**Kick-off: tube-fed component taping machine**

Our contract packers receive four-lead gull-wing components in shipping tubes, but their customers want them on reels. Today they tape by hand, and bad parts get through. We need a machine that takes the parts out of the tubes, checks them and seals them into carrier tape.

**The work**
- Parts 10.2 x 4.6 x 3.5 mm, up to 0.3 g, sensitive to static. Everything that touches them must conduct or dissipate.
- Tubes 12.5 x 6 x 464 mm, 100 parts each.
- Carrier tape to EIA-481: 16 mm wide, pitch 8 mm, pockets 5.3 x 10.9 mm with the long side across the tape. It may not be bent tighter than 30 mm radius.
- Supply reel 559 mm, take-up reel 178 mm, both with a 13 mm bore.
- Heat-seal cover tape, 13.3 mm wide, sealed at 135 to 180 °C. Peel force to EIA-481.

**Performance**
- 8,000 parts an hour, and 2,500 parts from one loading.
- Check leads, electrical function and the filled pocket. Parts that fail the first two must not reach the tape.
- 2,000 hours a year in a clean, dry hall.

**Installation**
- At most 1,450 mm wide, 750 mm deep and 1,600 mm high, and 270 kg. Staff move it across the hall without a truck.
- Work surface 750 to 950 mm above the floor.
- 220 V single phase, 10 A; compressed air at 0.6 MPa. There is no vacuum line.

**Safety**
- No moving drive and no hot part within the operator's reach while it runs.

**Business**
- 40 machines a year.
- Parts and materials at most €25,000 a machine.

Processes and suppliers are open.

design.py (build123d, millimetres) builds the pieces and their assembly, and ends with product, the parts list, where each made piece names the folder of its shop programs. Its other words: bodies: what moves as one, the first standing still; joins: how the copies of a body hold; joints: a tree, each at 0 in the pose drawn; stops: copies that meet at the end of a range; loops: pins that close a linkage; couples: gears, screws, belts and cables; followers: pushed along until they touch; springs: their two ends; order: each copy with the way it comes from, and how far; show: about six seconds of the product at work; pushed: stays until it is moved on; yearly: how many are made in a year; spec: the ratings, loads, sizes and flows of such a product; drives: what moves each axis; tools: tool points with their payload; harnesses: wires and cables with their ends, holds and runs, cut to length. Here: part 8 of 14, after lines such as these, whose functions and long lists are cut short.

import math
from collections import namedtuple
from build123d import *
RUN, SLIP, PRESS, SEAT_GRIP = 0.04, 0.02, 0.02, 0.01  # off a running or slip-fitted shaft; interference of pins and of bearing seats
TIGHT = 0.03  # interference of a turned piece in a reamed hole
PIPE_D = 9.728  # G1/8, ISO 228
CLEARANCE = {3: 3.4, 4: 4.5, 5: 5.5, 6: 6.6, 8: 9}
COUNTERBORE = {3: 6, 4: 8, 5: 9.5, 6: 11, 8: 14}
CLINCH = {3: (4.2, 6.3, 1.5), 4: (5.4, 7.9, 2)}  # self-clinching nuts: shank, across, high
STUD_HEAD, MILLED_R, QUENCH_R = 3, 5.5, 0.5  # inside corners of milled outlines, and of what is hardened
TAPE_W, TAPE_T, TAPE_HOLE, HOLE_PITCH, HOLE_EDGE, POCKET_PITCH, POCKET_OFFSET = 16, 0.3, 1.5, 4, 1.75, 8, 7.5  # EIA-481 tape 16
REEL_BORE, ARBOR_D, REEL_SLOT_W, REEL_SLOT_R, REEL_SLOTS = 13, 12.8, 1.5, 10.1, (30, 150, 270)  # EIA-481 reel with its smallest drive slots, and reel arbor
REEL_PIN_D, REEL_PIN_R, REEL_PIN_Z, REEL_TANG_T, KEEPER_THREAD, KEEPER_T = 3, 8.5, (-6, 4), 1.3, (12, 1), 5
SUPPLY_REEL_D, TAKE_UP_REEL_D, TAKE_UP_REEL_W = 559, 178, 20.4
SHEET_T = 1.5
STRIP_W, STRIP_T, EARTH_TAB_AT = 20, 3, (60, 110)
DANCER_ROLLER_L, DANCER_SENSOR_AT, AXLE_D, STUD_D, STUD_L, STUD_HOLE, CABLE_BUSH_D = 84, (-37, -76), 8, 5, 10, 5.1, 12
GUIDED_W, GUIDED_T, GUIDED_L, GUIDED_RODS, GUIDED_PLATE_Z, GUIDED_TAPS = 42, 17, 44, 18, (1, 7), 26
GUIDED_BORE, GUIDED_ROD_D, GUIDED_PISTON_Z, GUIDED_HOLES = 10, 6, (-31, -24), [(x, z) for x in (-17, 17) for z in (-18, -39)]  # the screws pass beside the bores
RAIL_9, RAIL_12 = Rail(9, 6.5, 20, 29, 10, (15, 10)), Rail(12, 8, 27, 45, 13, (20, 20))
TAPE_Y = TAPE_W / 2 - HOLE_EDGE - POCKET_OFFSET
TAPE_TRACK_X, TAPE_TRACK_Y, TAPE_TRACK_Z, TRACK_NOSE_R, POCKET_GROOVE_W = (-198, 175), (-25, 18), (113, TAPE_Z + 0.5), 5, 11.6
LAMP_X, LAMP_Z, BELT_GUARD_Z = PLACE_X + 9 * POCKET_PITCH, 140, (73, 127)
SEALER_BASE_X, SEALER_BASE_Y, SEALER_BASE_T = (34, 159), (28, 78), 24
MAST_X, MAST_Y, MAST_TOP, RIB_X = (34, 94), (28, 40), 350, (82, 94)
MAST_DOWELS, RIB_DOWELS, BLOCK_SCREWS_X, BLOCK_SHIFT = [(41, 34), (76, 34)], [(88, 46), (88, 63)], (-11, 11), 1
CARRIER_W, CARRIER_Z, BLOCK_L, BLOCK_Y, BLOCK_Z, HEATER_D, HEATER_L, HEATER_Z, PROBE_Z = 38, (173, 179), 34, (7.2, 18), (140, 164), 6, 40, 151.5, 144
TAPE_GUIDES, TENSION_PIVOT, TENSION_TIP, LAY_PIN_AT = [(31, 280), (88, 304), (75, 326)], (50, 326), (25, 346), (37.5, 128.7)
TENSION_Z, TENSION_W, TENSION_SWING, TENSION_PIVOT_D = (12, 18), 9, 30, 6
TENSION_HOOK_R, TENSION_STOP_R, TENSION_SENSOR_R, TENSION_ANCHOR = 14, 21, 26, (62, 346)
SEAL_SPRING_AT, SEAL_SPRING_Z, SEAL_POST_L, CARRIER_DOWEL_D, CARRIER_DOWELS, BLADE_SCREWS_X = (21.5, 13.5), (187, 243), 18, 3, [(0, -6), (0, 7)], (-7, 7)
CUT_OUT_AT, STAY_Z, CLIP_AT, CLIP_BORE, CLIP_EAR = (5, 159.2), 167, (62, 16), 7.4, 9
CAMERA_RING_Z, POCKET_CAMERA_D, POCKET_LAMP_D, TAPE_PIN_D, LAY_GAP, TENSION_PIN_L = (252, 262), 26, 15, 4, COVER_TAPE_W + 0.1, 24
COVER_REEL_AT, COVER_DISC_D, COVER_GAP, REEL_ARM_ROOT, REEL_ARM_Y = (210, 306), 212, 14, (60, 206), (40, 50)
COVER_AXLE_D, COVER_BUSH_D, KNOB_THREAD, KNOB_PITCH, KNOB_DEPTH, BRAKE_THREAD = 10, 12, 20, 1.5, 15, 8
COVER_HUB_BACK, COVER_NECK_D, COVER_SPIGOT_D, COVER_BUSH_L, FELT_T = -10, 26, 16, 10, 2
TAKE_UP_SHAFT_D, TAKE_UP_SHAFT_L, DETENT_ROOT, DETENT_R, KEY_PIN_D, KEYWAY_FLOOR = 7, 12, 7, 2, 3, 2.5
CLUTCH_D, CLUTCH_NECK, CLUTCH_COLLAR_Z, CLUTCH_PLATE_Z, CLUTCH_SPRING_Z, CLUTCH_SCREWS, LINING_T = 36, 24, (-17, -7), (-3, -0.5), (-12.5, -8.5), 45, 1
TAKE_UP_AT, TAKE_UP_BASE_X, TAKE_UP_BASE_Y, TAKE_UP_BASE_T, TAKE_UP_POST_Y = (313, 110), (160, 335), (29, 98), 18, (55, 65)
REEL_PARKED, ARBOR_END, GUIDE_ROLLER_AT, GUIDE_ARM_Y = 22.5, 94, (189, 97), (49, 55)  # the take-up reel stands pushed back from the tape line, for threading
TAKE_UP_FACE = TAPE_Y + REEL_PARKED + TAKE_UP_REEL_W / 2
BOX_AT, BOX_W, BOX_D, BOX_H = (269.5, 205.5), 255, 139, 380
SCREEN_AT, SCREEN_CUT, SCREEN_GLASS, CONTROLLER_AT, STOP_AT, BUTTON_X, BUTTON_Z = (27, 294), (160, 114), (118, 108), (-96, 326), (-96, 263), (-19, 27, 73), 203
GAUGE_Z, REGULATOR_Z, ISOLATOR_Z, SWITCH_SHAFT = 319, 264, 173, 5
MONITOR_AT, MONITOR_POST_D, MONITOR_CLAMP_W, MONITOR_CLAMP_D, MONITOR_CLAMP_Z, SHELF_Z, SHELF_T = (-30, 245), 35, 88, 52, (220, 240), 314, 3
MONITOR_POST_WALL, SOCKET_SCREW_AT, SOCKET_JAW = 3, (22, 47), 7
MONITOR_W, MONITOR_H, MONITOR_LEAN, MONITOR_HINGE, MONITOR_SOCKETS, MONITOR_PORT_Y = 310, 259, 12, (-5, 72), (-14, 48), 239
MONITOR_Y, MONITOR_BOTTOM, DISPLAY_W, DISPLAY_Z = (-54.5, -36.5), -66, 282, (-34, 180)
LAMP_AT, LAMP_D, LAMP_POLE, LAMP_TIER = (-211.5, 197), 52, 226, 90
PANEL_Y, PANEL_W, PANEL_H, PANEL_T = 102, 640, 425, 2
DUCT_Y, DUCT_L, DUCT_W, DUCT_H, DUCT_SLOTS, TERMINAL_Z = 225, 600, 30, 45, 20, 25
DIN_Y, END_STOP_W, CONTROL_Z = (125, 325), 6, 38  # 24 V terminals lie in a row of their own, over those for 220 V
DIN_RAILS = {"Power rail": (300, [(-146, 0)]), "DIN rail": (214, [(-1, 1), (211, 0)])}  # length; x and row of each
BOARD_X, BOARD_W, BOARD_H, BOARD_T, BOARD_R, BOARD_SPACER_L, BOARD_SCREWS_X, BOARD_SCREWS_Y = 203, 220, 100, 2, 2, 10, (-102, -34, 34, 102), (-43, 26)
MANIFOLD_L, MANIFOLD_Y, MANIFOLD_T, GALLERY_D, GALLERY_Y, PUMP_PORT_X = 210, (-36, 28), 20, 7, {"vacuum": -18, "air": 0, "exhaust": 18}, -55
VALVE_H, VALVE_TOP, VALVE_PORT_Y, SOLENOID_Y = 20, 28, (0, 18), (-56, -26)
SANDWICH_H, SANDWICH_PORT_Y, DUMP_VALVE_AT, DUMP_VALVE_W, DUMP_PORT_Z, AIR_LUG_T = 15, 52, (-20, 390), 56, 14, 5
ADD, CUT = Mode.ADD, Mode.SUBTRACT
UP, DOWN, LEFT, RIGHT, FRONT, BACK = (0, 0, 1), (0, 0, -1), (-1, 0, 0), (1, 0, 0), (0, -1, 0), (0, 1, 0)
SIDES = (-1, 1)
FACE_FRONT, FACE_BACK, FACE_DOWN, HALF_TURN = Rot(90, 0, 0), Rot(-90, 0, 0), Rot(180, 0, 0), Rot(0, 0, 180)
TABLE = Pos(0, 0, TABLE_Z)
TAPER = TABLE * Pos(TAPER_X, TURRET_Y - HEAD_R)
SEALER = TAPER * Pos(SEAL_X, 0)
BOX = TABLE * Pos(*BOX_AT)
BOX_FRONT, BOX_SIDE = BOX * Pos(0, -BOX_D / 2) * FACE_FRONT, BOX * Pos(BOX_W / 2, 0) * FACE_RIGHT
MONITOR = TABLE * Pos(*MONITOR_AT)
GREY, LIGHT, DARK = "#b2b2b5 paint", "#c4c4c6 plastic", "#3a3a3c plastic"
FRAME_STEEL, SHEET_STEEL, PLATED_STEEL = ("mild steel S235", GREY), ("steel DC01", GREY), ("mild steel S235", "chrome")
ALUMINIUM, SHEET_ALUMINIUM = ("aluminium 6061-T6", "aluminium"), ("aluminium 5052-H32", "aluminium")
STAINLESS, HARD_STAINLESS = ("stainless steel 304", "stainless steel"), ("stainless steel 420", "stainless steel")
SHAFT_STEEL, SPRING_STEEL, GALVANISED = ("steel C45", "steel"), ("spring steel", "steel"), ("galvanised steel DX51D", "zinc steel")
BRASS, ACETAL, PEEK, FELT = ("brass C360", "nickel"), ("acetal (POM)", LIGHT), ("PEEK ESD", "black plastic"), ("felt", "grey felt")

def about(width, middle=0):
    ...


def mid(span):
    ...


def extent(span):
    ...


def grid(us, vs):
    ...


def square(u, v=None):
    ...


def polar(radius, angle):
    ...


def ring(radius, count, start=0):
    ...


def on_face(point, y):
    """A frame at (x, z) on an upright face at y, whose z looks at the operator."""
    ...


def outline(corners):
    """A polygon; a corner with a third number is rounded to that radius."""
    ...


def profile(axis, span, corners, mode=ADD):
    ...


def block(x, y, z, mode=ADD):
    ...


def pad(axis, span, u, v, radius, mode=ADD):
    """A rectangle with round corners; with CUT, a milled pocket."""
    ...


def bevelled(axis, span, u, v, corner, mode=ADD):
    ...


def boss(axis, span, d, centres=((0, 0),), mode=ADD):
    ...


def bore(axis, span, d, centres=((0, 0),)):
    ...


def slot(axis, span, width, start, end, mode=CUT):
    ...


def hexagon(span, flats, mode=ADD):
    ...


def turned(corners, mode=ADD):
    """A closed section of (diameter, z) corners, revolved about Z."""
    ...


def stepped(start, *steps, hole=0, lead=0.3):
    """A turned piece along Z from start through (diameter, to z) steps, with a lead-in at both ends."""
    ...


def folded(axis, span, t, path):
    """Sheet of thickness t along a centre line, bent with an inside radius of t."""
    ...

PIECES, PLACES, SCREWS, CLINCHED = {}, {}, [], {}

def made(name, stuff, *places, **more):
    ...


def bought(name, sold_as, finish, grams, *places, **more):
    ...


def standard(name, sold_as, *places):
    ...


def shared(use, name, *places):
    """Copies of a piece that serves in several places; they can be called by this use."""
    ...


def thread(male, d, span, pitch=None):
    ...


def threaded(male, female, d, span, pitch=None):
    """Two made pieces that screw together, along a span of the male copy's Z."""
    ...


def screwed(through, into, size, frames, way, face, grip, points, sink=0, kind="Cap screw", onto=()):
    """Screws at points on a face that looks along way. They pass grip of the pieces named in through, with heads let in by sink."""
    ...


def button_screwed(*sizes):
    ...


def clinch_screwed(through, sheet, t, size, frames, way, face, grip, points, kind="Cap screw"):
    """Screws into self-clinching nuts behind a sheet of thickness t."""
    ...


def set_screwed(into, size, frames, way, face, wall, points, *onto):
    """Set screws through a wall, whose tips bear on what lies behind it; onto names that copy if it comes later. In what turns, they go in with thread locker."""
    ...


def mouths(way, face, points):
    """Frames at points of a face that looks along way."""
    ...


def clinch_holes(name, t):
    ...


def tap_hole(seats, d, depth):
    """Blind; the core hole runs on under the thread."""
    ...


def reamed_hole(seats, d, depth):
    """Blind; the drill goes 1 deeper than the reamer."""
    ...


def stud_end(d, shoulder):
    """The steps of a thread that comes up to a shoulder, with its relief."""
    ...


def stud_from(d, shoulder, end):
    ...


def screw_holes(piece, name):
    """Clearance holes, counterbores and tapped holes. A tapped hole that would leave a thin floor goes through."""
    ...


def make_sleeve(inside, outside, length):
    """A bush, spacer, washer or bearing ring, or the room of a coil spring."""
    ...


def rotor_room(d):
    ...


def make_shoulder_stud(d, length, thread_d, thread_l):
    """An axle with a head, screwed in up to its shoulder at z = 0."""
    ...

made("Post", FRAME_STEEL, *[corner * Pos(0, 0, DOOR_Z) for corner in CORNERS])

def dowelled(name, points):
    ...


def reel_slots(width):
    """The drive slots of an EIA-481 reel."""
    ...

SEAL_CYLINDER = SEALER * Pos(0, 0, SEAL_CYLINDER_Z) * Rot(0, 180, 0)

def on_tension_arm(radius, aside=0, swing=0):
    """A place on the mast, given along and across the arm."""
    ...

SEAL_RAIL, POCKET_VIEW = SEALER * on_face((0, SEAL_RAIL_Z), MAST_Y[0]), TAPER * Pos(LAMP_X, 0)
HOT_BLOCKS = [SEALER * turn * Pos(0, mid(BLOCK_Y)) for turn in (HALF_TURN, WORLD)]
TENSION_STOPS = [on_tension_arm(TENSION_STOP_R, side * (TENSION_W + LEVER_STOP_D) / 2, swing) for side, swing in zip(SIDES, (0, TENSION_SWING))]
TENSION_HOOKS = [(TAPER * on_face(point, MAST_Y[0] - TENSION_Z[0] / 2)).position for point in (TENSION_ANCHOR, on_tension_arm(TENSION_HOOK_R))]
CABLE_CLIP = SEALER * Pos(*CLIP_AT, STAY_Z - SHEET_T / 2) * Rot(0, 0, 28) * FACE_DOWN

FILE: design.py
made("Tension pivot", STAINLESS, *PLACES["Tension arm"])
PLACES["Lever spring post"] += [TAPER * on_face(TENSION_ANCHOR, MAST_Y[0]), TAPER * on_face(on_tension_arm(TENSION_HOOK_R), MAST_Y[0] - TENSION_Z[0]) * FACE_DOWN]
made("Tension spring", SPRING_STEEL, Location(Plane(TENSION_HOOKS[0], z_dir=TENSION_HOOKS[1] - TENSION_HOOKS[0])) * Pos(0, 0, 1.5))
shared("Tension stop", "Long pin", *[TAPER * on_face(point, MAST_Y[0] + 8) for point in TENSION_STOPS])
bought("Cover sensor", "inductive proximity switch M5 with its nut, 24 V", "stainless steel", 4, TAPER * on_face(on_tension_arm(TENSION_SENSOR_R), MAST_Y[1]) * FACE_DOWN, threads=[thread(True, STUD_D, (-23.5, 0), 0.5)])
bought("Tension pin", f"hardened dowel pin ISO 8734, {TAPE_PIN_D} x {TENSION_PIN_L}", "steel", 2.4, TAPER * on_face(TENSION_TIP, MAST_Y[0] - 12))
made("Lay pin", STAINLESS, TAPER * on_face(LAY_PIN_AT, 0))
shared("Lay pin nut", "Nut M4", TAPER * on_face(LAY_PIN_AT, MAST_Y[1]) * FACE_DOWN)
made("Camera plate", ALUMINIUM, POCKET_VIEW)
made("Camera ring", ALUMINIUM, POCKET_VIEW)
bought("Pocket camera", "miniature camera head 26 mm with lens, USB 5 V 1 W", "dark grey paint", 20, POCKET_VIEW * Pos(0, 0, CAMERA_RING_Z[0]))
made("Lamp holder", ALUMINIUM, POCKET_VIEW)
bought("Pocket lamp", "LED ring light 28 mm, 24 V 1 W", "aluminium", 18, POCKET_VIEW * Pos(0, 0, LAMP_Z))
dowelled("Sealer base", [(50, 40), (125, 53)])
screwed("Sealer base", "Sealer rib", "M5x25", TAPER, DOWN, 0, SEALER_BASE_T, grid([mid(RIB_X)], (55, 71)), 9)
screwed("Sealer base", "Table", "M6x20", TAPER, UP, SEALER_BASE_T, SEALER_BASE_T, [(60, 58), (146, 40), (146, 66)], 13)
screwed("Sealer mast", "Sealer rib", "M5x16", TAPER, FRONT, MAST_Y[0], extent(MAST_Y), grid([mid(RIB_X) - 0.5], (50, 134, 178)), 5.2)
screwed("Guided cylinder, Seal spacer", "Sealer mast", "M3x40", SEAL_CYLINDER, FRONT, -GUIDED_T / 2, GUIDED_T / 2 + MAST_Y[0], GUIDED_HOLES, 3.2)
screwed("Seal rail", "Sealer mast", "M3x8", SEAL_RAIL, UP, RAIL_9.h, RAIL_9.h, grid([0], about(40)), 3.5)
screwed("Seal slide", "Seal carriage", "M3x30", SEAL_RAIL, UP, MAST_Y[0] + 9, MAST_Y[0] + 9 - RAIL_9.top, square(*RAIL_9.holes))
screwed("Seal slide", "Guided rod", "M3x30", SEALER, DOWN, 200, 47, grid(about(GUIDED_TAPS), [0]), 21.5)
screwed("Blade carrier", "Seal slide", "M3x10", SEALER, DOWN, CARRIER_Z[0], extent(CARRIER_Z), grid(about(7.5), [0]), 3.2)
screwed("Blade carrier, Insulator", "Heater block", "M3x20", HOT_BLOCKS, UP, CARRIER_Z[1], CARRIER_Z[1] - BLOCK_Z[1], grid(BLOCK_SCREWS_X, [0]))
for number, hot in enumerate(HOT_BLOCKS, 1):
    set_screwed("Heater block", "M3x4", hot, DOWN, BLOCK_Z[0], HEATER_Z - 3 - BLOCK_Z[0], [(0, 0)], f"Heater-{number}")
# The blades are bedded on the track with these screws eased, and changed without taking the blocks off
screwed("Heater block", "Seal blade", "M3x10", HOT_BLOCKS, BACK, extent(BLOCK_Y) / 2, extent(BLOCK_Y), grid(BLADE_SCREWS_X, [PROBE_Z]), 3.2)
for sheets, frame, t in (("Cable stay, Seal hood", SEALER, 2 * SHEET_T), ("Seal hood", SEALER * HALF_TURN, SHEET_T)):
    screwed(sheets, "Blade carrier", "M3x8", frame, RIGHT, CARRIER_W / 2 + t, t, grid(about(12), [mid(CARRIER_Z)]))
clinch_screwed("Cable clip", "Cable stay", SHEET_T, "M3x6", [CABLE_CLIP], UP, 1.5, 1.5, [(0, CLIP_EAR)], "Button screw")
screwed("Tape guide", "Sealer mast", "M4x45", PLACES["Tape guide"], UP, 37, 37, [(0, 0)])
threaded("Lay pin-1", "Sealer mast", TAPE_PIN_D, (-MAST_Y[1] - 6, 2 - MAST_Y[0]))
threaded("Tension pivot-1", "Sealer mast", STUD_D, (-STUD_L, 0))
for post, host in (("Lever spring post-3", "Sealer mast"), ("Lever spring post-4", "Tension arm"), ("Seal spring post-1", "Sealer mast"), ("Seal spring post-2", "Seal slide")):
    threaded(post, host, 3, (-4, 0))
screwed("Camera plate", "Sealer mast", "M3x8", POCKET_VIEW, FRONT, MAST_Y[0] - 6, 6, grid(about(16), (315, 339)), 3.2)
screwed("Camera ring", "Camera plate", "M3x12", POCKET_VIEW, DOWN, CAMERA_RING_Z[0], extent(CAMERA_RING_Z), grid(about(22), [MAST_Y[0] - 3.4]), 3.2)
set_screwed("Camera ring", "M5x8", POCKET_VIEW, FRONT, -22, 9, [(0, mid(CAMERA_RING_Z))])
screwed("Lamp holder, Track cover", "Tape track", "M3x8", POCKET_VIEW, UP, TAPE_TRACK_Z[1] + 4, 4, grid(about(13), [-18]))
set_screwed("Lamp holder", "M3x4", POCKET_VIEW, FRONT, -11.5, 4, [(0, LAMP_Z - 4)])


# Cover tape reel: Z runs toward the operator from the middle of the tape

def make_reel_arm():
    with BuildPart() as arm:
        slot("Y", REEL_ARM_Y, 26, REEL_ARM_ROOT, COVER_REEL_AT, ADD)
        bore("Y", REEL_ARM_Y, COVER_SPIGOT_D, [COVER_REEL_AT])
        screw_holes(arm, "Reel arm")
    return arm.part


def make_cover_sleeve():
    """Stands out from the arm and carries a bush at each end, the front one close to the reel."""
    with BuildPart() as sleeve:
        stepped(-REEL_ARM_Y[1], (COVER_SPIGOT_D + TIGHT, -REEL_ARM_Y[0]), (COVER_NECK_D, COVER_HUB_BACK - FELT_T), hole=COVER_BUSH_D, lead=0.5)
    return sleeve.part


def make_cover_hub():
    """Its seat is shorter than the roll's core, so that the knob clamps the roll."""
    seat = COVER_GAP / 2 - 0.8
    land = seat + SHEET_T
    with BuildPart() as hub:
        stepped(COVER_HUB_BACK, (COVER_NECK_D, -COVER_GAP / 2), (75.8, seat), (KNOB_THREAD, land), *stud_from(KNOB_THREAD, land, 21), lead=1)  # takes a 3 inch core
        reamed_hole(mouths(DOWN, COVER_HUB_BACK, [(0, 0)]), COVER_AXLE_D, 17)
        screw_holes(hub, "Cover hub")
    return hub.part


def make_cover_axle():
    with BuildPart() as axle:
        stepped(-82, *stud_end(BRAKE_THREAD, -62), (COVER_AXLE_D - RUN, COVER_HUB_BACK), (COVER_AXLE_D + TIGHT, COVER_HUB_BACK + 16), lead=0.8)
    return axle.part


def cover_disc(name, hole):
    with BuildPart() as disc:
        boss("Z", (0, SHEET_T), COVER_DISC_D)
        bore("Z", (0, SHEET_T), hole)
        screw_holes(disc, name)
    return disc.part


def make_rear_cover_disc():
    return cover_disc("Rear cover disc", COVER_NECK_D + 0.2)


def make_front_cover_disc():
    return cover_disc("Front cover disc", 20.2)


def make_cover_knob():
    with BuildPart() as knob:
        stepped(0, (56, 17), lead=1)
        bore("Z", (0, KNOB_DEPTH), KNOB_THREAD)
        bore("Z", (KNOB_DEPTH - 3, KNOB_DEPTH), KNOB_THREAD + 0.5)  # thread relief
        bore("Z", (11, 17), 5, ring(22, 8))
    return knob.part


def make_brake_washer():
    return make_sleeve(10.2, 25, FELT_T)


def make_brake_spring():
    return make_sleeve(11, 13, 68 - REEL_ARM_Y[1])


COVER_REEL = TAPER * on_face(COVER_REEL_AT, 0)
made("Reel arm", ALUMINIUM, TAPER)
made("Cover sleeve", ALUMINIUM, COVER_REEL)
bought("Cover bush", "PTFE-lined wrapped plain bush 10 x 12 x 10", "bronze", 3, *[COVER_REEL * Pos(0, 0, z) for z in (-REEL_ARM_Y[1], COVER_HUB_BACK - FELT_T - COVER_BUSH_L)])
made("Cover hub", ALUMINIUM, COVER_REEL)
made("Cover axle", STAINLESS, COVER_REEL)
made("Brake washer", FELT, COVER_REEL * Pos(0, 0, COVER_HUB_BACK - FELT_T))
standard("Thrust washer", "ISO7089 M10", COVER_REEL * Pos(0, 0, -REEL_ARM_Y[1] - 2))
made("Brake spring", SPRING_STEEL, COVER_REEL * Pos(0, 0, -70))
standard("Brake nut", "ISO7040 M8", COVER_REEL * Pos(0, 0, -70) * FACE_DOWN)
made("Rear cover disc", SHEET_ALUMINIUM, COVER_REEL * Pos(0, 0, -COVER_GAP / 2 - SHEET_T))
bought("Cover tape", "roll of heat-seal cover tape 13.3, 3 inch core", "#d8d8da plastic", 280, COVER_REEL * Pos(0, 0, -COVER_GAP / 2), prop=True)
made("Front cover disc", SHEET_ALUMINIUM, COVER_REEL * Pos(0, 0, COVER_GAP / 2))
made("Cover knob", ALUMINIUM, COVER_REEL * Pos(0, 0, COVER_GAP / 2 + SHEET_T))
button_screwed("Rear cover disc", "Cover hub", "M4x8", PLACES["Rear cover disc"], DOWN, 0, SHEET_T, ring(28, 3, 90))
screwed("Reel arm", "Sealer mast", "M5x20", TAPER, BACK, REEL_ARM_Y[1], extent(REEL_ARM_Y), [(70, 213), (86, 223)])
threaded("Cover hub-1", "Cover knob", KNOB_THREAD, (COVER_GAP / 2 + SHEET_T, 21), KNOB_PITCH)


# Take-up: Z runs toward the operator from the motor's face

def make_take_up_base():
    with BuildPart() as base:
        block(TAKE_UP_BASE_X, TAKE_UP_BASE_Y, (0, TAKE_UP_BASE_T))
        screw_holes(base, "Take-up base")
    return base.part


def make_take_up_post():
    x, z = TAKE_UP_AT
    with BuildPart() as post:
        profile("Y", TAKE_UP_POST_Y, [(x - 38, TAKE_UP_BASE_T), (x + 22, TAKE_UP_BASE_T), (x + 22, z + 38, 15), (x - 38, z + 38, 15)])
        bore("Y", TAKE_UP_POST_Y, 20, [TAKE_UP_AT])
        screw_holes(post, "Take-up post")
    return post.part


def make_take_up_motor():
    with BuildPart() as motor:
        slot("Z", (-2, 0), 10, (0, -30), (0, 30), ADD)
        stepped(-42, (48, -20), (51, 0), lead=1)
        rotor_room(TAKE_UP_SHAFT_D)
        screw_holes(motor, "Take-up motor")
    return motor.part


def make_take_up_arbor():
    """Drives the clutch by a keyway; the plunger finds one groove in the tape line and one further back."""
    with BuildPart() as keyway:
        slot("Y", (-AXLE_D, -KEYWAY_FLOOR), KEY_PIN_D + 0.1, (0, DETENTS_Z[0] - 1), (0, ARBOR_END + 1), ADD)
        fillet(keyway.edges().group_by(Axis.Y)[-1], QUENCH_R)
    with BuildPart() as arbor:
        stepped(1, (16, ARBOR_SHOULDER), (AXLE_D - RUN, ARBOR_END), lead=1)
        with Locations((0, 0, ARBOR_SHOULDER + QUENCH_R)):
            Torus((AXLE_D - RUN) / 2, QUENCH_R, mode=CUT)  # relief for the grinding wheel
        reamed_hole(mouths(DOWN, 1, [(0, 0)]), TAKE_UP_SHAFT_D, TAKE_UP_SHAFT_L - 1)
        add(keyway.part, mode=CUT)
        with Locations(*[(0, 0, z) for z in DETENTS_Z]):
            Torus(DETENT_ROOT / 2 + DETENT_R, DETENT_R, mode=CUT)
        screw_holes(arbor, "Take-up arbor")
    return arbor.part


def clutch_yoke(span, hole):
    slot("Z", span, CLUTCH_D, *grid(about(CLUTCH_SCREWS + 11 - CLUTCH_D), [0]), ADD)
    bore("Z", span, hole)

def make_clutch_collar():
    """Its two springs draw the plate against the linings."""
    with BuildPart() as collar:
        clutch_yoke(CLUTCH_COLLAR_Z, AXLE_D)
        bore("Z", (CLUTCH_COLLAR_Z[0], CLUTCH_COLLAR_Z[0] + 1), AXLE_D + 2)  # clears the arbor's fillet
        bore("Z", (CLUTCH_COLLAR_Z[0], CLUTCH_SPRING_Z[1]), COUNTERBORE[3], grid(about(CLUTCH_SCREWS), [0]))
        bore("Y", (0, CLUTCH_D), 5, [(0, mid(CLUTCH_COLLAR_Z))])
        bore("Y", (-CLUTCH_D, 0), KEY_PIN_D - PRESS, [(0, mid(CLUTCH_COLLAR_Z))])
        screw_holes(collar, "Clutch collar")
    return collar.part


def make_clutch_plate():
    with BuildPart() as plate:
        clutch_yoke(CLUTCH_PLATE_Z, CLUTCH_NECK + 1)
        screw_holes(plate, "Clutch plate")
    return plate.part


def make_clutch_lining():
    return make_sleeve(CLUTCH_NECK + 0.4, CLUTCH_D, LINING_T)


def make_clutch_spring():
    return make_sleeve(4, 5, extent(CLUTCH_SPRING_Z))


def make_take_up_hub():
    """Reel arbor for the EIA-481 bore of 13; its flange slips between the linings at 0.1 N m, once the tape is taut."""
    with BuildPart() as hub:
        stepped(HUB_FLANGE_Z[0], (CLUTCH_D, HUB_FLANGE_Z[1]), (CLUTCH_NECK, 0), (ARBOR_D, TAKE_UP_REEL_W - 1), (10.6, TAKE_UP_REEL_W + 0.6), (KEEPER_THREAD[0], TAKE_UP_REEL_W + KEEPER_T + 1), hole=AXLE_D)
        bore("Z", (CLUTCH_COLLAR_Z[1], 0), REEL_PIN_D, [(0, -REEL_PIN_R)])
    return hub.part


def make_ball_plunger():
    with BuildPart() as plunger:
        turned([(0, 0), (2.6, 0, 1.2), (2.6, 1.3), (5, 1.3), (5, 13), (0, 13)])
        hexagon((10.5, 13), 2.5, CUT)
    return plunger.part


def make_take_up_reel():
    window = outline([(36, -5, 3), (62, -20, 9), (68, 0, 20), (62, 20, 9), (36, 5, 3)])
    with BuildPart() as reel:
        stepped(0, (TAKE_UP_REEL_D, 1.8), (60, TAKE_UP_REEL_W - 1.8), (TAKE_UP_REEL_D, TAKE_UP_REEL_W), hole=REEL_BORE)
        with BuildSketch():
            with PolarLocations(0, 4, 45):
                add(window)
        extrude(amount=TAKE_UP_REEL_W, dir=UP, mode=CUT)
        reel_slots(TAKE_UP_REEL_W)
    return reel.part


def make_guide_arm():
    (x, z), (root, top) = GUIDE_ROLLER_AT, (TAKE_UP_AT[0] - 12, TAKE_UP_AT[1] - 4)
    with BuildPart() as arm:
        profile("Y", GUIDE_ARM_Y, [(x - 10, z - 8, 6), (root, top - 48, 3), (root, top, 3), (x - 10, top, 6)])
        bore("Y", GUIDE_ARM_Y, STUD_D, [GUIDE_ROLLER_AT, (x + 35, z - 4)])
        screw_holes(arm, "Guide arm")
    return arm.part


def make_guide_roller():
    near, far = about(TAPE_W + 1, GUIDE_ARM_Y[0] - TAPE_Y)
    with BuildPart() as roller:
        stepped(0.2, (13, near - 2), (26, near), (20, far), (26, far + 2), hole=8.1)
    return roller.part


def make_reel_keeper():
    """A knurled nut: it clamps the reel, so that a pull on the reel takes hub and clutch along."""
    with BuildPart() as keeper:
        stepped(0, (24, KEEPER_T), hole=KEEPER_THREAD[0], lead=0.5)
    return keeper.part


def make_guide_axle():
    return make_shoulder_stud(AXLE_D, 61, STUD_D, extent(GUIDE_ARM_Y))


TAKE_UP, HUB_SEAT = TAPER * on_face(TAKE_UP_AT, TAKE_UP_POST_Y[1]), TAKE_UP_POST_Y[1] - TAKE_UP_FACE
DETENTS_Z, HUB_FLANGE_Z = [HUB_SEAT + mid(CLUTCH_COLLAR_Z) + z for z in (0, REEL_PARKED)], (CLUTCH_COLLAR_Z[1] + LINING_T, CLUTCH_PLATE_Z[0] - LINING_T)
ARBOR_SHOULDER, TAKE_UP_REEL, GUIDE_ROLLER = HUB_SEAT + CLUTCH_COLLAR_Z[0], TAKE_UP * Pos(0, 0, HUB_SEAT), TAPER * on_face(GUIDE_ROLLER_AT, GUIDE_ARM_Y[0])
made("Take-up base", ALUMINIUM, TAPER)
made("Take-up post", ALUMINIUM, TAPER)
bought("Take-up motor", "synchronous gear motor 50 mm with sheathed cable, 220 V 6 W, 15 rpm, 0.6 N m", "zinc steel", 260, TAKE_UP)
bought("Take-up shaft", "synchronous gear motor 50 mm with sheathed cable, 220 V 6 W, 15 rpm, 0.6 N m", "steel", 18, TAKE_UP)
made("Take-up arbor", HARD_STAINLESS, TAKE_UP)
made("Clutch collar", BRASS, TAKE_UP_REEL)
shared("Key pin", "Short pin", TAKE_UP_REEL * on_face((0, mid(CLUTCH_COLLAR_Z)), -KEYWAY_FLOOR - 0.1))
made("Clutch lining", FELT, *[TAKE_UP_REEL * Pos(0, 0, z) for z in (CLUTCH_COLLAR_Z[1], HUB_FLANGE_Z[1])])
made("Clutch plate", STAINLESS, TAKE_UP_REEL)
made("Clutch spring", SPRING_STEEL, *[TAKE_UP_REEL * Pos(x, 0, CLUTCH_SPRING_Z[0]) for x in about(CLUTCH_SCREWS)])
made("Take-up hub", BRASS, TAKE_UP_REEL)
bought("Ball plunger", "spring ball plunger M5, 25 N", "steel", 1, TAKE_UP_REEL * Pos(0, DETENT_ROOT / 2, mid(CLUTCH_COLLAR_Z)) * FACE_BACK, threads=[thread(True, 5, (1.3, 13))])

PLACES["Reel pin"].append(TAKE_UP_REEL * Rot(0, 0, -90) * Pos(REEL_PIN_R, 0))
bought("Take-up reel", "7 inch reel for tape 16", "#b2b2b5 plastic", 70, TAKE_UP_REEL, prop=True)
made("Reel keeper", ALUMINIUM, TAKE_UP_REEL * Pos(0, 0, TAKE_UP_REEL_W))
made("Guide arm", ALUMINIUM, TAPER)
made("Guide axle", STAINLESS, GUIDE_ROLLER)
made("Guide roller", ACETAL, GUIDE_ROLLER)
screwed("Take-up base", "Table", "M6x20", TAPER, UP, TAKE_UP_BASE_T, TAKE_UP_BASE_T, [(180, 86), (242, 86), (242, 41)], 7)
screwed("Take-up base", "Take-up post", "M5x20", TAPER, DOWN, 0, TAKE_UP_BASE_T, grid(about(36, TAKE_UP_AT[0] - 8), [mid(TAKE_UP_POST_Y)]), 7)
screwed("Take-up motor", "Take-up post", "M4x10", TAKE_UP, DOWN, -2, 2, grid([0], about(60)))
screwed("Guide arm", "Take-up post", "M4x12", TAPER, FRONT, GUIDE_ARM_Y[0], extent(GUIDE_ARM_Y), grid([TAKE_UP_AT[0] - 27], (70, 90)))
screwed("Clutch collar", "Clutch plate", "M3x12", TAKE_UP_REEL, DOWN, CLUTCH_COLLAR_Z[0], CLUTCH_PLATE_Z[0] - CLUTCH_COLLAR_Z[0], grid(about(CLUTCH_SCREWS), [0]),
        CLUTCH_SPRING_Z[0] - CLUTCH_COLLAR_Z[0], onto=["Clutch spring-1"])
set_screwed("Take-up arbor", "M3x4", TAKE_UP, BACK, 8, 5, [(0, 8)])
threaded("Guide axle-1", "Guide arm", STUD_D, (-extent(GUIDE_ARM_Y), 0))
threaded("Take-up hub-1", "Reel keeper", KEEPER_THREAD[0], (TAKE_UP_REEL_W, TAKE_UP_REEL_W + KEEPER_T + 1), KEEPER_THREAD[1])


# Control box

def make_box_shell():
    side, front, back = (BOX_W - SHEET_T) / 2, (SHEET_T - BOX_D) / 2, BOX_D / 2
    face, wall = about(SHEET_T, front), about(SHEET_T, side)
    with BuildPart() as shell:
        folded("Z", (0, BOX_H), SHEET_T, [(-side, back), (-side, front), (side, front), (side, back)])
        block(about(SCREEN_CUT[0], SCREEN_AT[0]), face, about(SCREEN_CUT[1], SCREEN_AT[1]), CUT)
        block(about(45, CONTROLLER_AT[0]), face, about(45, CONTROLLER_AT[1]), CUT)  # IEC 61554 cut-out for 48 x 48
        bore("Y", face, 22.3, [STOP_AT])
        bore("Y", face, 16.2, grid(BUTTON_X, [BUTTON_Z]))
        for z, d in ((GAUGE_Z, 36.3), (REGULATOR_Z, 30.3), (ISOLATOR_Z, 12)):
            bore("X", wall, d, [(0, z)])
        screw_holes(shell, "Box shell")
    return shell.part


def box_plate(span):
    x, front, back = BOX_W / 2 - SHEET_T, SHEET_T - BOX_D / 2, BOX_D / 2
    profile("Z", span, [(-x, front, SHEET_T), (x, front, SHEET_T), (x, back), (-x, back)])


def make_box_top():
    with BuildPart() as top:
        box_plate((-SHEET_T, 0))
    return top.part


def make_box_floor():
    with BuildPart() as floor:
        box_plate((0, STRIP_T))
        slot("Z", (0, STRIP_T), 44, (-30, -15), (30, -15))
        screw_holes(floor, "Box floor")
    return floor.part


def make_box_strip():
    with BuildPart() as strip:
        block(about(STRIP_W), about(STRIP_T), about(BOX_H - SHEET_T - STRIP_T))
        screw_holes(strip, "Box strip")
    return strip.part


def make_box_lid():
    with BuildPart() as lid:
        pad("Y", (0, SHEET_T), about(BOX_W - 2 * SHEET_T - 1), about(BOX_H - SHEET_T - STRIP_T - 1), 2)
        for z in range(100, 160, 10):
            slot("Y", (0, SHEET_T), 4, (-50, z), (50, z))
        screw_holes(lid, "Box lid")
    return lid.part


def make_touch_screen():
    with BuildPart() as screen:
        pad("Z", (0, 6), about(177), about(130), 3)
        chamfer(screen.edges().group_by(Axis.Z)[-1], 2)
        block(about(SCREEN_CUT[0] - 1), about(SCREEN_CUT[1] - 1), (-34, 0))
        block(*map(about, SCREEN_GLASS), (3, 6), CUT)
        screw_holes(screen, "Touch screen")
    return screen.part


def make_touch_glass():
    with BuildPart() as glass:
        block(*map(about, SCREEN_GLASS), (3, 4.5))
    return glass.part


def make_heat_controller():
    with BuildPart() as controller:
        pad("Z", (0, 9), about(48), about(48), 1.5)
        block(about(44.8), about(44.8), (-75, 0))
        block(about(42), (-8, 20), (8.5, 9), CUT)
        boss("Z", (9, 10), 6, grid((-15, -5, 5, 15), [-16]))
    return controller.part


def make_controller_clip():
    with BuildPart() as clip:
        pad("Z", (-12, 0), about(50), about(56), 2)
        block(about(44.8), about(44.8), (-12, 0), CUT)
    return clip.part


def make_stop_switch():
    """22 mm body with its guard collar, which is cut away on both sides for the hand."""
    with BuildPart() as switch:
        turned([(0, -45), (20, -45), (20, -14), (22, -14), (22, 0), (50, 0), (57, 30), (53, 30), (46, 3), (28, 3), (28, 15), (0, 15)])
        pad("X", about(60), about(30), (9, 40), 5, CUT)
        boss("Z", (3, 15), 28)
        bore("Z", (-6, 2), 16)
        bore("Z", (2, 15), 12)
    return switch.part


def make_stop_button():
    with BuildPart() as button:
        turned([(0, -2), (16 - RUN, -2), (16 - RUN, 2), (12 - RUN, 2), (12 - RUN, 21), (38, 21), (38, 30, 3), (20, 34, 15), (0, 34.5)])
    return button.part


def make_push_button():
    with BuildPart() as button:
        stepped(-32, (14, -12), (16, 0), (20, 6), (14, 9), lead=0.8)
    return button.part


def make_selector():
    with BuildPart() as selector:
        stepped(-32, (14, -12), (16, 0), (20, 7), (17, 14), lead=0.8)
        pad("Z", (14, 19), about(5), about(15), 2)
    return selector.part


def make_gauge():
    with BuildPart() as gauge:
        stepped(-34, (10, -22), (36, 0), (41, 2.5), lead=0.6)
        bore("Z", (1, 2.5), 36)
        boss("Z", (1, 2), 5)
        slot("Z", (1, 1.6), 1.2, (0, 0), polar(13, 135), ADD)
        for angle in range(-45, 226, 27):
            slot("Z", (0.7, 1), 0.6, polar(14.5, angle), polar(17, angle))
    return gauge.part


def make_regulator():
    with BuildPart() as regulator:
        pad("Z", (-50, -SHEET_T), about(40), about(40), 5)
        stepped(-SHEET_T - 1, (30, 9), (27, 19), (23, 27), lead=1.5)
        bore("Z", (11, 19), 2.5, ring(14, 12))
        bore("Z", (-50, -42), 6, grid(about(20), [-10]))
        bore("Z", (-50, -42), 4, [(0, 10)])
    return regulator.part


def make_ring_nut(d):
    with BuildPart() as nut:
        stepped(0, (d + 9, 7), hole=d, lead=0.5)
        bore("Z", (0, 7), 2.5, ring(d / 2 + 4.8, 16))
    return nut.part


def make_isolator_dial():
    with BuildPart() as dial:
        pad("Z", (0, 4), about(64), about(64), 4)
        stepped(1, (58, 20), (54, 28), lead=1)
        bore("Z", (24, 28), 47)
        for angle in (45, 135):
            slot("Z", (24, 28), 7, polar(27, angle), polar(27, angle + 180))  # notches in the padlock collar
        bore("Z", (8, 14), 20)
        bore("Z", (0, 24), 12)
        screw_holes(dial, "Isolator dial")
    return dial.part


def make_isolator_knob():
    with BuildPart() as knob:
        stepped(8 + RUN, (20 - RUN, 14 - RUN), (12 - RUN, 24.2), (46, 30), lead=0.8)
        profile("Z", (30, 42), [(-22, -6, 3), (27, -4, 2), (27, 4, 2), (-22, 6, 3)])
        block(about(SWITCH_SHAFT), about(SWITCH_SHAFT), (-20, 9))  # turns the contact block's cams
    return knob.part


def make_isolator_block():
    with BuildPart() as contacts:
        pad("Z", (-4, 0), about(58), about(58), 4)
        block(about(38), about(52), (-52, -4))
        bore("Z", (-20, 0), 1.44 * SWITCH_SHAFT)
        screw_holes(contacts, "Isolator block")
    return contacts.part


BEHIND = Pos(0, 0, -SHEET_T)
BOX_BACK = BOX * Pos(0, BOX_D / 2 - SHEET_T, (BOX_H - SHEET_T + STRIP_T) / 2)
STOP, ISOLATOR, BUTTONS = BOX_FRONT * Pos(*STOP_AT), BOX_SIDE * Pos(0, ISOLATOR_Z), [BOX_FRONT * Pos(x, BUTTON_Z) for x in BUTTON_X]
made("Box shell", SHEET_STEEL, BOX)
made("Box top", SHEET_STEEL, BOX * Pos(0, 0, BOX_H))
made("Box floor", FRAME_STEEL, BOX)
made("Box strip", FRAME_STEEL, *[BOX_BACK * Pos(side * (BOX_W / 2 - SHEET_T - STRIP_W / 2), -STRIP_T / 2) for side in SIDES])
made("Box lid", SHEET_STEEL, BOX_BACK)
bought("Touch screen", "touch panel 177 x 130, 24 V 7 W", LIGHT, 470, BOX_FRONT * Pos(*SCREEN_AT))
bought("Touch glass", "touch panel 177 x 130, 24 V 7 W", "#a8a8ac plastic", 45, BOX_FRONT * Pos(*SCREEN_AT))
bought("Heat controller", "two-loop temperature controller 48 x 48 with two alarm contacts, 24 V 4 W", LIGHT, 130, BOX_FRONT * Pos(*CONTROLLER_AT))
bought("Controller clip", "panel mounting clip 48 x 48", DARK, 8, BOX_FRONT * Pos(*CONTROLLER_AT) * BEHIND)
bought("Stop switch", "latching emergency stop switch 22 mm with guard, 2 NC", LIGHT, 55, STOP, threads=[thread(True, 22, (-14, 0), 1)])
bought("Stop button", "latching emergency stop switch 22 mm with guard, 2 NC", LIGHT, 14, STOP)
bought("Stop nut", "panel ring nut M22x1", DARK, 3, STOP * BEHIND * FACE_DOWN, threads=[thread(False, 22, (0, 7), 1)])
bought("Push button", "push button 16 mm, 24 V", "stainless steel", 15, *BUTTONS[:2], threads=[thread(True, 16, (-12, 0), 1)])
bought("Selector", "selector switch 16 mm, 24 V", "stainless steel", 18, BUTTONS[2], threads=[thread(True, 16, (-12, 0), 1)])
standard("Button nut", "ISO4035 M16x1", *[at * BEHIND * FACE_DOWN for at in BUTTONS])
bought("Gauge", "panel pressure gauge 40 mm, 1 MPa", "stainless steel", 70, BOX_SIDE * Pos(0, GAUGE_Z), threads=[thread(True, 36, (-14, 0), 1.5)])
bought("Gauge nut", "panel ring nut M36x1.5", DARK, 5, BOX_SIDE * Pos(0, GAUGE_Z) * BEHIND * FACE_DOWN, threads=[thread(False, 36, (0, 7), 1.5)])
bought("Regulator", "panel air regulator with push-in ports, 0.05 to 0.85 MPa", "#77777b plastic", 160, BOX_SIDE * Pos(0, REGULATOR_Z), threads=[thread(True, 30, (0, 9), 1.5)])
bought("Regulator nut", "panel ring nut M30x1.5", DARK, 4, BOX_SIDE * Pos(0, REGULATOR_Z), threads=[thread(False, 30, (0, 7), 1.5)])
bought("Isolator dial", "rotary switch operator 64 mm with detents", LIGHT, 70, ISOLATOR)
bought("Isolator knob", "rotary switch operator 64 mm with detents", LIGHT, 20, ISOLATOR)
bought("Isolator block", "load isolator 2-pole, 220 V 20 A", DARK, 130, ISOLATOR * BEHIND)
screwed("Box floor", "Table", "M6x12", BOX, UP, STRIP_T, STRIP_T, square(150, 90))
button_screwed("Box lid", "Box strip", "M4x8", BOX_BACK, BACK, SHEET_T, SHEET_T, grid(about(BOX_W - 2 * SHEET_T - STRIP_W), (-165, 0, 165)))
button_screwed("Box shell", "Touch screen", "M3x6", PLACES["Touch screen"], DOWN, -SHEET_T, SHEET_T, square(168, 100))
screwed("Isolator block, Box shell", "Isolator dial", "M3x8", ISOLATOR, DOWN, -SHEET_T - 4, SHEET_T + 4, square(48))


# Monitor and signal lamp

def make_post_socket():
    """Flanged socket; a saw cut frees half of its rim, which a screw draws shut."""
    with BuildPart() as socket:
        stepped(0, (90, 12), (55, 56), hole=MONITOR_POST_D, lead=1)
        block((0, 30), about(60), (36, 38), CUT)
        block((0, 30), about(2), (38, 56), CUT)
        bore("Y", (-30, 0), CLEARANCE[5], [SOCKET_SCREW_AT])
        bore("Y", (-30, -SOCKET_JAW), COUNTERBORE[5], [SOCKET_SCREW_AT])
        screw_holes(socket, "Post socket")
    return socket.part


def make_monitor_post():
    return make_sleeve(MONITOR_POST_D - 2 * MONITOR_POST_WALL, MONITOR_POST_D, MONITOR_CLAMP_Z[1])


def monitor_clamp(name, span):
    with BuildPart() as clamp:
        block(about(MONITOR_CLAMP_W), span, MONITOR_CLAMP_Z)
        bore("Z", MONITOR_CLAMP_Z, MONITOR_POST_D)
        screw_holes(clamp, name)
    return clamp.part


def make_front_post_clamp():
    return monitor_clamp("Front post clamp", (-MONITOR_CLAMP_D / 2, -0.5))


def make_rear_post_clamp():
    return monitor_clamp("Rear post clamp", (0.5, MONITOR_CLAMP_D / 2))


def make_monitor_shelf():
    side, top = (MONITOR_CLAMP_W + SHELF_T) / 2, SHELF_Z - SHELF_T / 2
    with BuildPart() as shelf:
        folded("Y", about(MONITOR_CLAMP_D), SHELF_T, [(-side, MONITOR_CLAMP_Z[0]), (-side, top), (side, top), (side, MONITOR_CLAMP_Z[0])])
        screw_holes(shelf, "Monitor shelf")
    return shelf.part


def make_monitor_stand():
    y, z = MONITOR_HINGE
    with BuildPart() as stand:
        turned([(0, 0), (184, 0), (180, 7, 3), (160, 8), (156, 10), (136, 10), (136, 8.5), (130, 8.5), (130, 10), (0, 11)])
        profile("X", about(66), [(y - 14, 9), (y + 22, 9), (y + 8, z), (y - 8, z)])
        boss("X", about(66), 17, [MONITOR_HINGE])
        boss("X", about(100), 8, [MONITOR_HINGE])
        bore("Z", (0, 11), 26, [(0, 31)])
        screw_holes(stand, "Monitor stand")
    return stand.part


def make_monitor():
    """Upright, with its origin on the tilt hinge."""
    (face, back), bottom = MONITOR_Y, MONITOR_BOTTOM
    with BuildPart() as monitor:
        pad("Y", (face, back), about(MONITOR_W), (bottom, bottom + MONITOR_H), 4)
        profile("X", about(MONITOR_W - 20), [(back, -45), (-12, -8, 15), (-15, 25, 30), (back, 95)])
        for side in SIDES:
            profile("X", (side * 33.1, side * 50), [(-20, -10), (10, -10, 9), (10, 10, 9), (-20, 10)])
        bore("X", about(100), 8 + RUN)
        block(about(DISPLAY_W), (face, face + 4), DISPLAY_Z, CUT)
        block(about(60), (back, MONITOR_SOCKETS[0]), about(20, MONITOR_SOCKETS[1]))
        slot("Y", (face, face + 5), 4, (-125, bottom + 12), (125, bottom + 12))  # speaker slit
        slot("Y", (face - 1, face + 6), 8, (98, bottom + 11), (116, bottom + 11), ADD)  # key
    return monitor.part


def make_monitor_glass():
    with BuildPart() as glass:
        block(about(DISPLAY_W), (MONITOR_Y[0] + 3, MONITOR_Y[0] + 4), DISPLAY_Z)
    return glass.part


def make_signal_lamp():
    with BuildPart() as pole:
        turned([(10, 0), (60, 0), (58, 7), (28, 9), (26, 20), (18, 20), (18, LAMP_POLE - 5), (36, LAMP_POLE - 5), (38, LAMP_POLE), (0, LAMP_POLE), (0, LAMP_POLE - 5), (10, LAMP_POLE - 5)])
        screw_holes(pole, "Signal lamp")
    return pole.part


def make_lamp_tier():
    with BuildPart() as tier:
        stepped(0, (LAMP_D, LAMP_TIER), lead=1.2)
    return tier.part


def make_lamp_cap():
    with BuildPart() as cap:
        turned([(0, 0), (LAMP_D - 2.4, 0), (LAMP_D - 8, 3), (0, 3)])
    return cap.part


SIGNAL_TOWER = "three-tier LED signal tower 52 mm on a pole, 24 V 5 W"
MONITOR_TILT = MONITOR * Pos(0, MONITOR_HINGE[0], SHELF_Z + MONITOR_HINGE[1])
bought("Post socket", "flanged post clamp 35 mm with its clamping screw", "aluminium", 330, MONITOR)
made("Monitor post", STAINLESS, MONITOR)
made("Front post clamp", ALUMINIUM, MONITOR)
made("Rear post clamp", ALUMINIUM, MONITOR)
made("Monitor shelf", FRAME_STEEL, MONITOR)
bought("Monitor stand", "14 inch monitor with torque hinge stand, 24 V 20 W", "#d6d6d8 plastic", 600, MONITOR * Pos(0, 0, SHELF_Z))
bought("Monitor", "14 inch monitor with torque hinge stand, 24 V 20 W", "#d6d6d8 plastic", 1760, MONITOR_TILT * Rot(-MONITOR_LEAN, 0, 0))
bought("Monitor glass", "14 inch monitor with torque hinge stand, 24 V 20 W", "#cacacd plastic", 140, *PLACES["Monitor"])
bought("Signal lamp", SIGNAL_TOWER, "#b8b8bc plastic", 180, TABLE * Pos(*LAMP_AT))
bought("Lower tier", SIGNAL_TOWER, "#b8b8bc plastic", 95, TABLE * Pos(*LAMP_AT, LAMP_POLE))
bought("Middle tier", SIGNAL_TOWER, "#b8b8bc plastic", 95, TABLE * Pos(*LAMP_AT, LAMP_POLE + LAMP_TIER))
bought("Upper tier", SIGNAL_TOWER, "#b8b8bc plastic", 95, TABLE * Pos(*LAMP_AT, LAMP_POLE + 2 * LAMP_TIER))
bought("Lamp cap", SIGNAL_TOWER, "#b8b8bc plastic", 5, TABLE * Pos(*LAMP_AT, LAMP_POLE + 3 * LAMP_TIER))
screwed("Post socket", "Table", "M6x20", MONITOR, UP, 12, 12, [polar(36, angle) for angle in (0, 180, 300)], 6.5)
screwed("", "Post socket", "M5x16", MONITOR, FRONT, -20, 21, [SOCKET_SCREW_AT], 20 - SOCKET_JAW, onto=["Monitor post-1"])
screwed("Front post clamp", "Rear post clamp", "M6x30", MONITOR, FRONT, -MONITOR_CLAMP_D / 2, MONITOR_CLAMP_D / 2 + 0.5, grid(about(56), [mid(MONITOR_CLAMP_Z)]), 6.5)
for half, y in (("Front", -12), ("Rear", 18)):
    for way in (LEFT, RIGHT):
        screwed("Monitor shelf", f"{half} post clamp", "M4x10", MONITOR, way, way[0] * (MONITOR_CLAMP_W / 2 + SHELF_T), SHELF_T, [(y, mid(MONITOR_CLAMP_Z))])
screwed("Monitor shelf", "Monitor stand", "M4x10", MONITOR, DOWN, SHELF_Z - SHELF_T, SHELF_T, square(56, 32))
screwed("Signal lamp", "Table", "M4x12", PLACES["Signal lamp"], UP, 9, 9, ring(22, 3, 90), 4)


# Switchgear, drives and air supply

def make_mounting_plate():
    edge, skin = (PANEL_W - PANEL_T) / 2, -PANEL_T / 2
    with BuildPart() as plate:
        folded("Y", (2 * PANEL_T + 1, PANEL_H), PANEL_T, [(-edge, -30), (-edge, skin), (edge, skin), (edge, -30)])
        folded("X", about(PANEL_W - 4 * PANEL_T - 2), PANEL_T, [(PANEL_T / 2, -60), (PANEL_T / 2, skin), (PANEL_H, skin)])
        clinch_holes("Mounting plate", PANEL_T)
        screw_holes(plate, "Mounting plate")
    return plate.part


def make_din_rail(name):
    """Top-hat rail 35 x 7.5, EN 60715."""
    with BuildPart() as rail:
        profile("X", about(DIN_RAILS[name][0]), [(-13.5, 0), (13.5, 0), (13.5, 6.5), (17.5, 6.5), (17.5, 7.5), (12.5, 7.5), (12.5, 1), (-12.5, 1), (-12.5, 7.5), (-17.5, 7.5), (-17.5, 6.5), (-13.5, 6.5)])
        screw_holes(rail, name)
    return rail.part


def make_duct():
    with BuildPart() as duct:
        block(about(DUCT_L), about(DUCT_W), (0, DUCT_H))
        block(about(DUCT_L), about(DUCT_W - 3), (1.5, DUCT_H), CUT)
        with Locations((0, 0, 30)), GridLocations(DUCT_SLOTS, 1, DUCT_L // DUCT_SLOTS - 1, 1):
            Box(10, DUCT_W, 36, mode=CUT)
        bore("X", about(DUCT_L), 1.2, grid(about(DUCT_W), [DUCT_H - 3]))
        screw_holes(duct, "Duct")
    return duct.part


def make_duct_cover():
    with BuildPart() as cover:
        block(about(DUCT_L), about(DUCT_W + 3), (DUCT_H - 5, DUCT_H + 1.5))
        block(about(DUCT_L), about(DUCT_W), (0, DUCT_H), CUT)
        boss("X", about(DUCT_L), 1.2, grid(about(DUCT_W), [DUCT_H - 3]))
    return cover.part


def rail_foot(width):
    profile("X", about(width), [(-18, 3), (18, 3), (17, 6.5), (17.5, 6.5), (17.5, 7.5), (-17.5, 7.5), (-17.5, 6.5), (-17, 6.5)], CUT)


def make_end_stop():
    with BuildPart() as stop:
        profile("X", about(END_STOP_W), [(-23, 3), (23, 3), (23, 25), (13, 35), (-13, 35), (-23, 25)])
        rail_foot(END_STOP_W)
    return stop.part


def make_interface_board():
    """Fuses the 24 V for the field, leads its signals to the PLC, switches the payoff motor and tests the part."""
    with BuildPart() as board:
        pad("Z", (0, BOARD_T), about(BOARD_W), about(BOARD_H), BOARD_R)
        bore("Z", (0, BOARD_T), 3.2, BOARD_SCREWS)
    return board.part


def make_board_spacer():
    return make_sleeve(3, CLINCH[3][0], PANEL_T + BOARD_SPACER_L)


def make_rail_unit(name):
    """A case that clips on the rail, with a row of terminals on each shoulder."""
    width, height, depth, ways = RAIL_UNITS[name][1]
    half, shoulder = height / 2, 0.7 * depth
    with BuildPart() as unit:
        profile("X", about(width), [(-half, 3), (half, 3), (half, shoulder), (half - 14, shoulder), (half - 14, depth), (14 - half, depth), (14 - half, shoulder), (-half, shoulder)])
        rail_foot(width)
        bore("Z", (shoulder - 4, shoulder), 4, grid([(k + 0.5) * width / ways - width / 2 for k in range(ways)], about(height - 14)))
    return unit.part


def make_drive_case(name):
    """Book-shaped amplifier on a base with two lugs, finned on one side, two plugs on its face."""
    width, height, depth = DRIVE_CASES[name]
    with BuildPart() as case:
        pad("Z", (0, 3), about(width), about(height + 24), 3)
        block(about(width), about(height), (3, depth))
        for z in range(12, depth - 8, 8):
            block((-width / 2, 8 - width / 2), about(height), (z, z + 5), CUT)
        for y in about(height / 2):
            block(about(10, 4), about(height / 3, y), (depth, depth + 8))
        screw_holes(case, name)
    return case.part


def make_computer():
    with BuildPart() as computer:
        pad("Z", (0, 3), about(214), about(120), 3)
        block(about(190), about(130), (3, 58))
        with Locations((0, 0, 58)), GridLocations(10, 1, 18, 1):
            Box(6, 130, 20, mode=CUT)
        screw_holes(computer, "Computer")
    return computer.part


def make_vacuum_pump():
    with BuildPart() as pump:
        pad("Z", (0, 3), about(170), about(120), 6)
        boss("Z", (3, 24), 22, square(110, 60))  # rubber mounts
        block(about(140), about(84), (24, 40))
        boss("X", (-85, 40), 92, [(0, 78)])
        pad("Z", (40, 150), (20, 90), about(76), 14)
        boss("Y", about(104), 13, [(55, 138)])  # ports
        screw_holes(pump, "Vacuum pump")
    return pump.part


def make_manifold():
    """Three galleries run through it. Each valve takes air, and either exhausts or draws vacuum."""
    level = MANIFOLD_T / 2
    galleries, pump_port = grid(GALLERY_Y.values(), [level]), [(PUMP_PORT_X, level)]
    with BuildPart() as manifold:
        block(about(MANIFOLD_L), MANIFOLD_Y, (0, MANIFOLD_T))
        bore("X", about(MANIFOLD_L), GALLERY_D, galleries)
        bore("Y", (MANIFOLD_Y[0], GALLERY_Y["vacuum"]), 6, pump_port)
        bore("Z", (level, MANIFOLD_T), 3.5, [(x, GALLERY_Y[gallery]) for name, x in VALVE_X.items() for gallery in ("air", "vacuum" if name in VALVE_KINDS["Vacuum valve"][2] else "exhaust")])
        tap_hole([*mouths(LEFT, -MANIFOLD_L / 2, galleries), *mouths(RIGHT, MANIFOLD_L / 2, galleries), *mouths(FRONT, MANIFOLD_Y[0], pump_port)], PIPE_D, 8)
        screw_holes(manifold, "Manifold")
    return manifold.part


def make_valve(name):
    """Sits on its gasket; the hoses are pushed in on top."""
    ports = grid([0], VALVE_PORT_Y[:VALVE_KINDS[name][1]])
    with BuildPart() as valve:
        block(about(10.5), (SOLENOID_Y[1], 26), (0, VALVE_H))
        bevelled("Y", SOLENOID_Y, about(10), (2, VALVE_H), 1)
        boss("Z", (VALVE_H, VALVE_TOP), 8, ports)
        bore("Z", (VALVE_H, VALVE_TOP), 2.5, ports)
        screw_holes(valve, name)
    return valve.part


def make_sandwich(name):
    """Lies between a valve and the manifold; it shuts off the air gallery and feeds the valve from its own port, at the top."""
    with BuildPart() as plate:
        block(about(10.5), (SOLENOID_Y[1], 40), (0, SANDWICH_H))
        boss("Y", (40, SANDWICH_PORT_Y), 10, grid([0], SANDWICHES[name][1]))
        screw_holes(plate, name)
    return plate.part


def make_dump_valve():
    with BuildPart() as valve:
        pad("Z", (0, AIR_LUG_T), about(DUMP_VALVE_W), (-18, 34), 3)
        block(about(DUMP_VALVE_W), about(36), (3, 32))
        bevelled("Y", (-58, -18), about(22), (5, 27), 2)  # solenoid
        boss("Z", (32, 40), 24)  # shut-off knob, with an eye for a padlock
        block(about(4), about(24), (40, 52))
        bore("X", about(4), 7, [(0, 46)])
        screw_holes(valve, "Dump valve")
    return valve.part


def make_port_unit(d, length, passage=0):
    """A fitting, silencer, filter or switch with a sealing G1/8 stud."""
    with BuildPart() as unit:
        stepped(-6, (PIPE_D, 0), (11, 5), (d, length), lead=0.8)
        hexagon((0, 5), 13)
        if passage:
            bore("Z", (-6, length), passage)
    return unit.part


def make_filter_set():
    with BuildPart() as filters:
        pad("Z", (0, AIR_LUG_T), about(60), (-20, 45), 3)
        block(about(126), about(36), (3, 50))
        boss("Y", (-95, -18), 34, grid(about(86), [30]))  # the bowls of filter and mist separator
        boss("Y", (-60, -18), 28, [(0, 30)])
        boss("Z", (50, 62), 34)  # gauge
        bore("Z", (61, 62), 30)
        screw_holes(filters, "Filter set")
    return filters.part
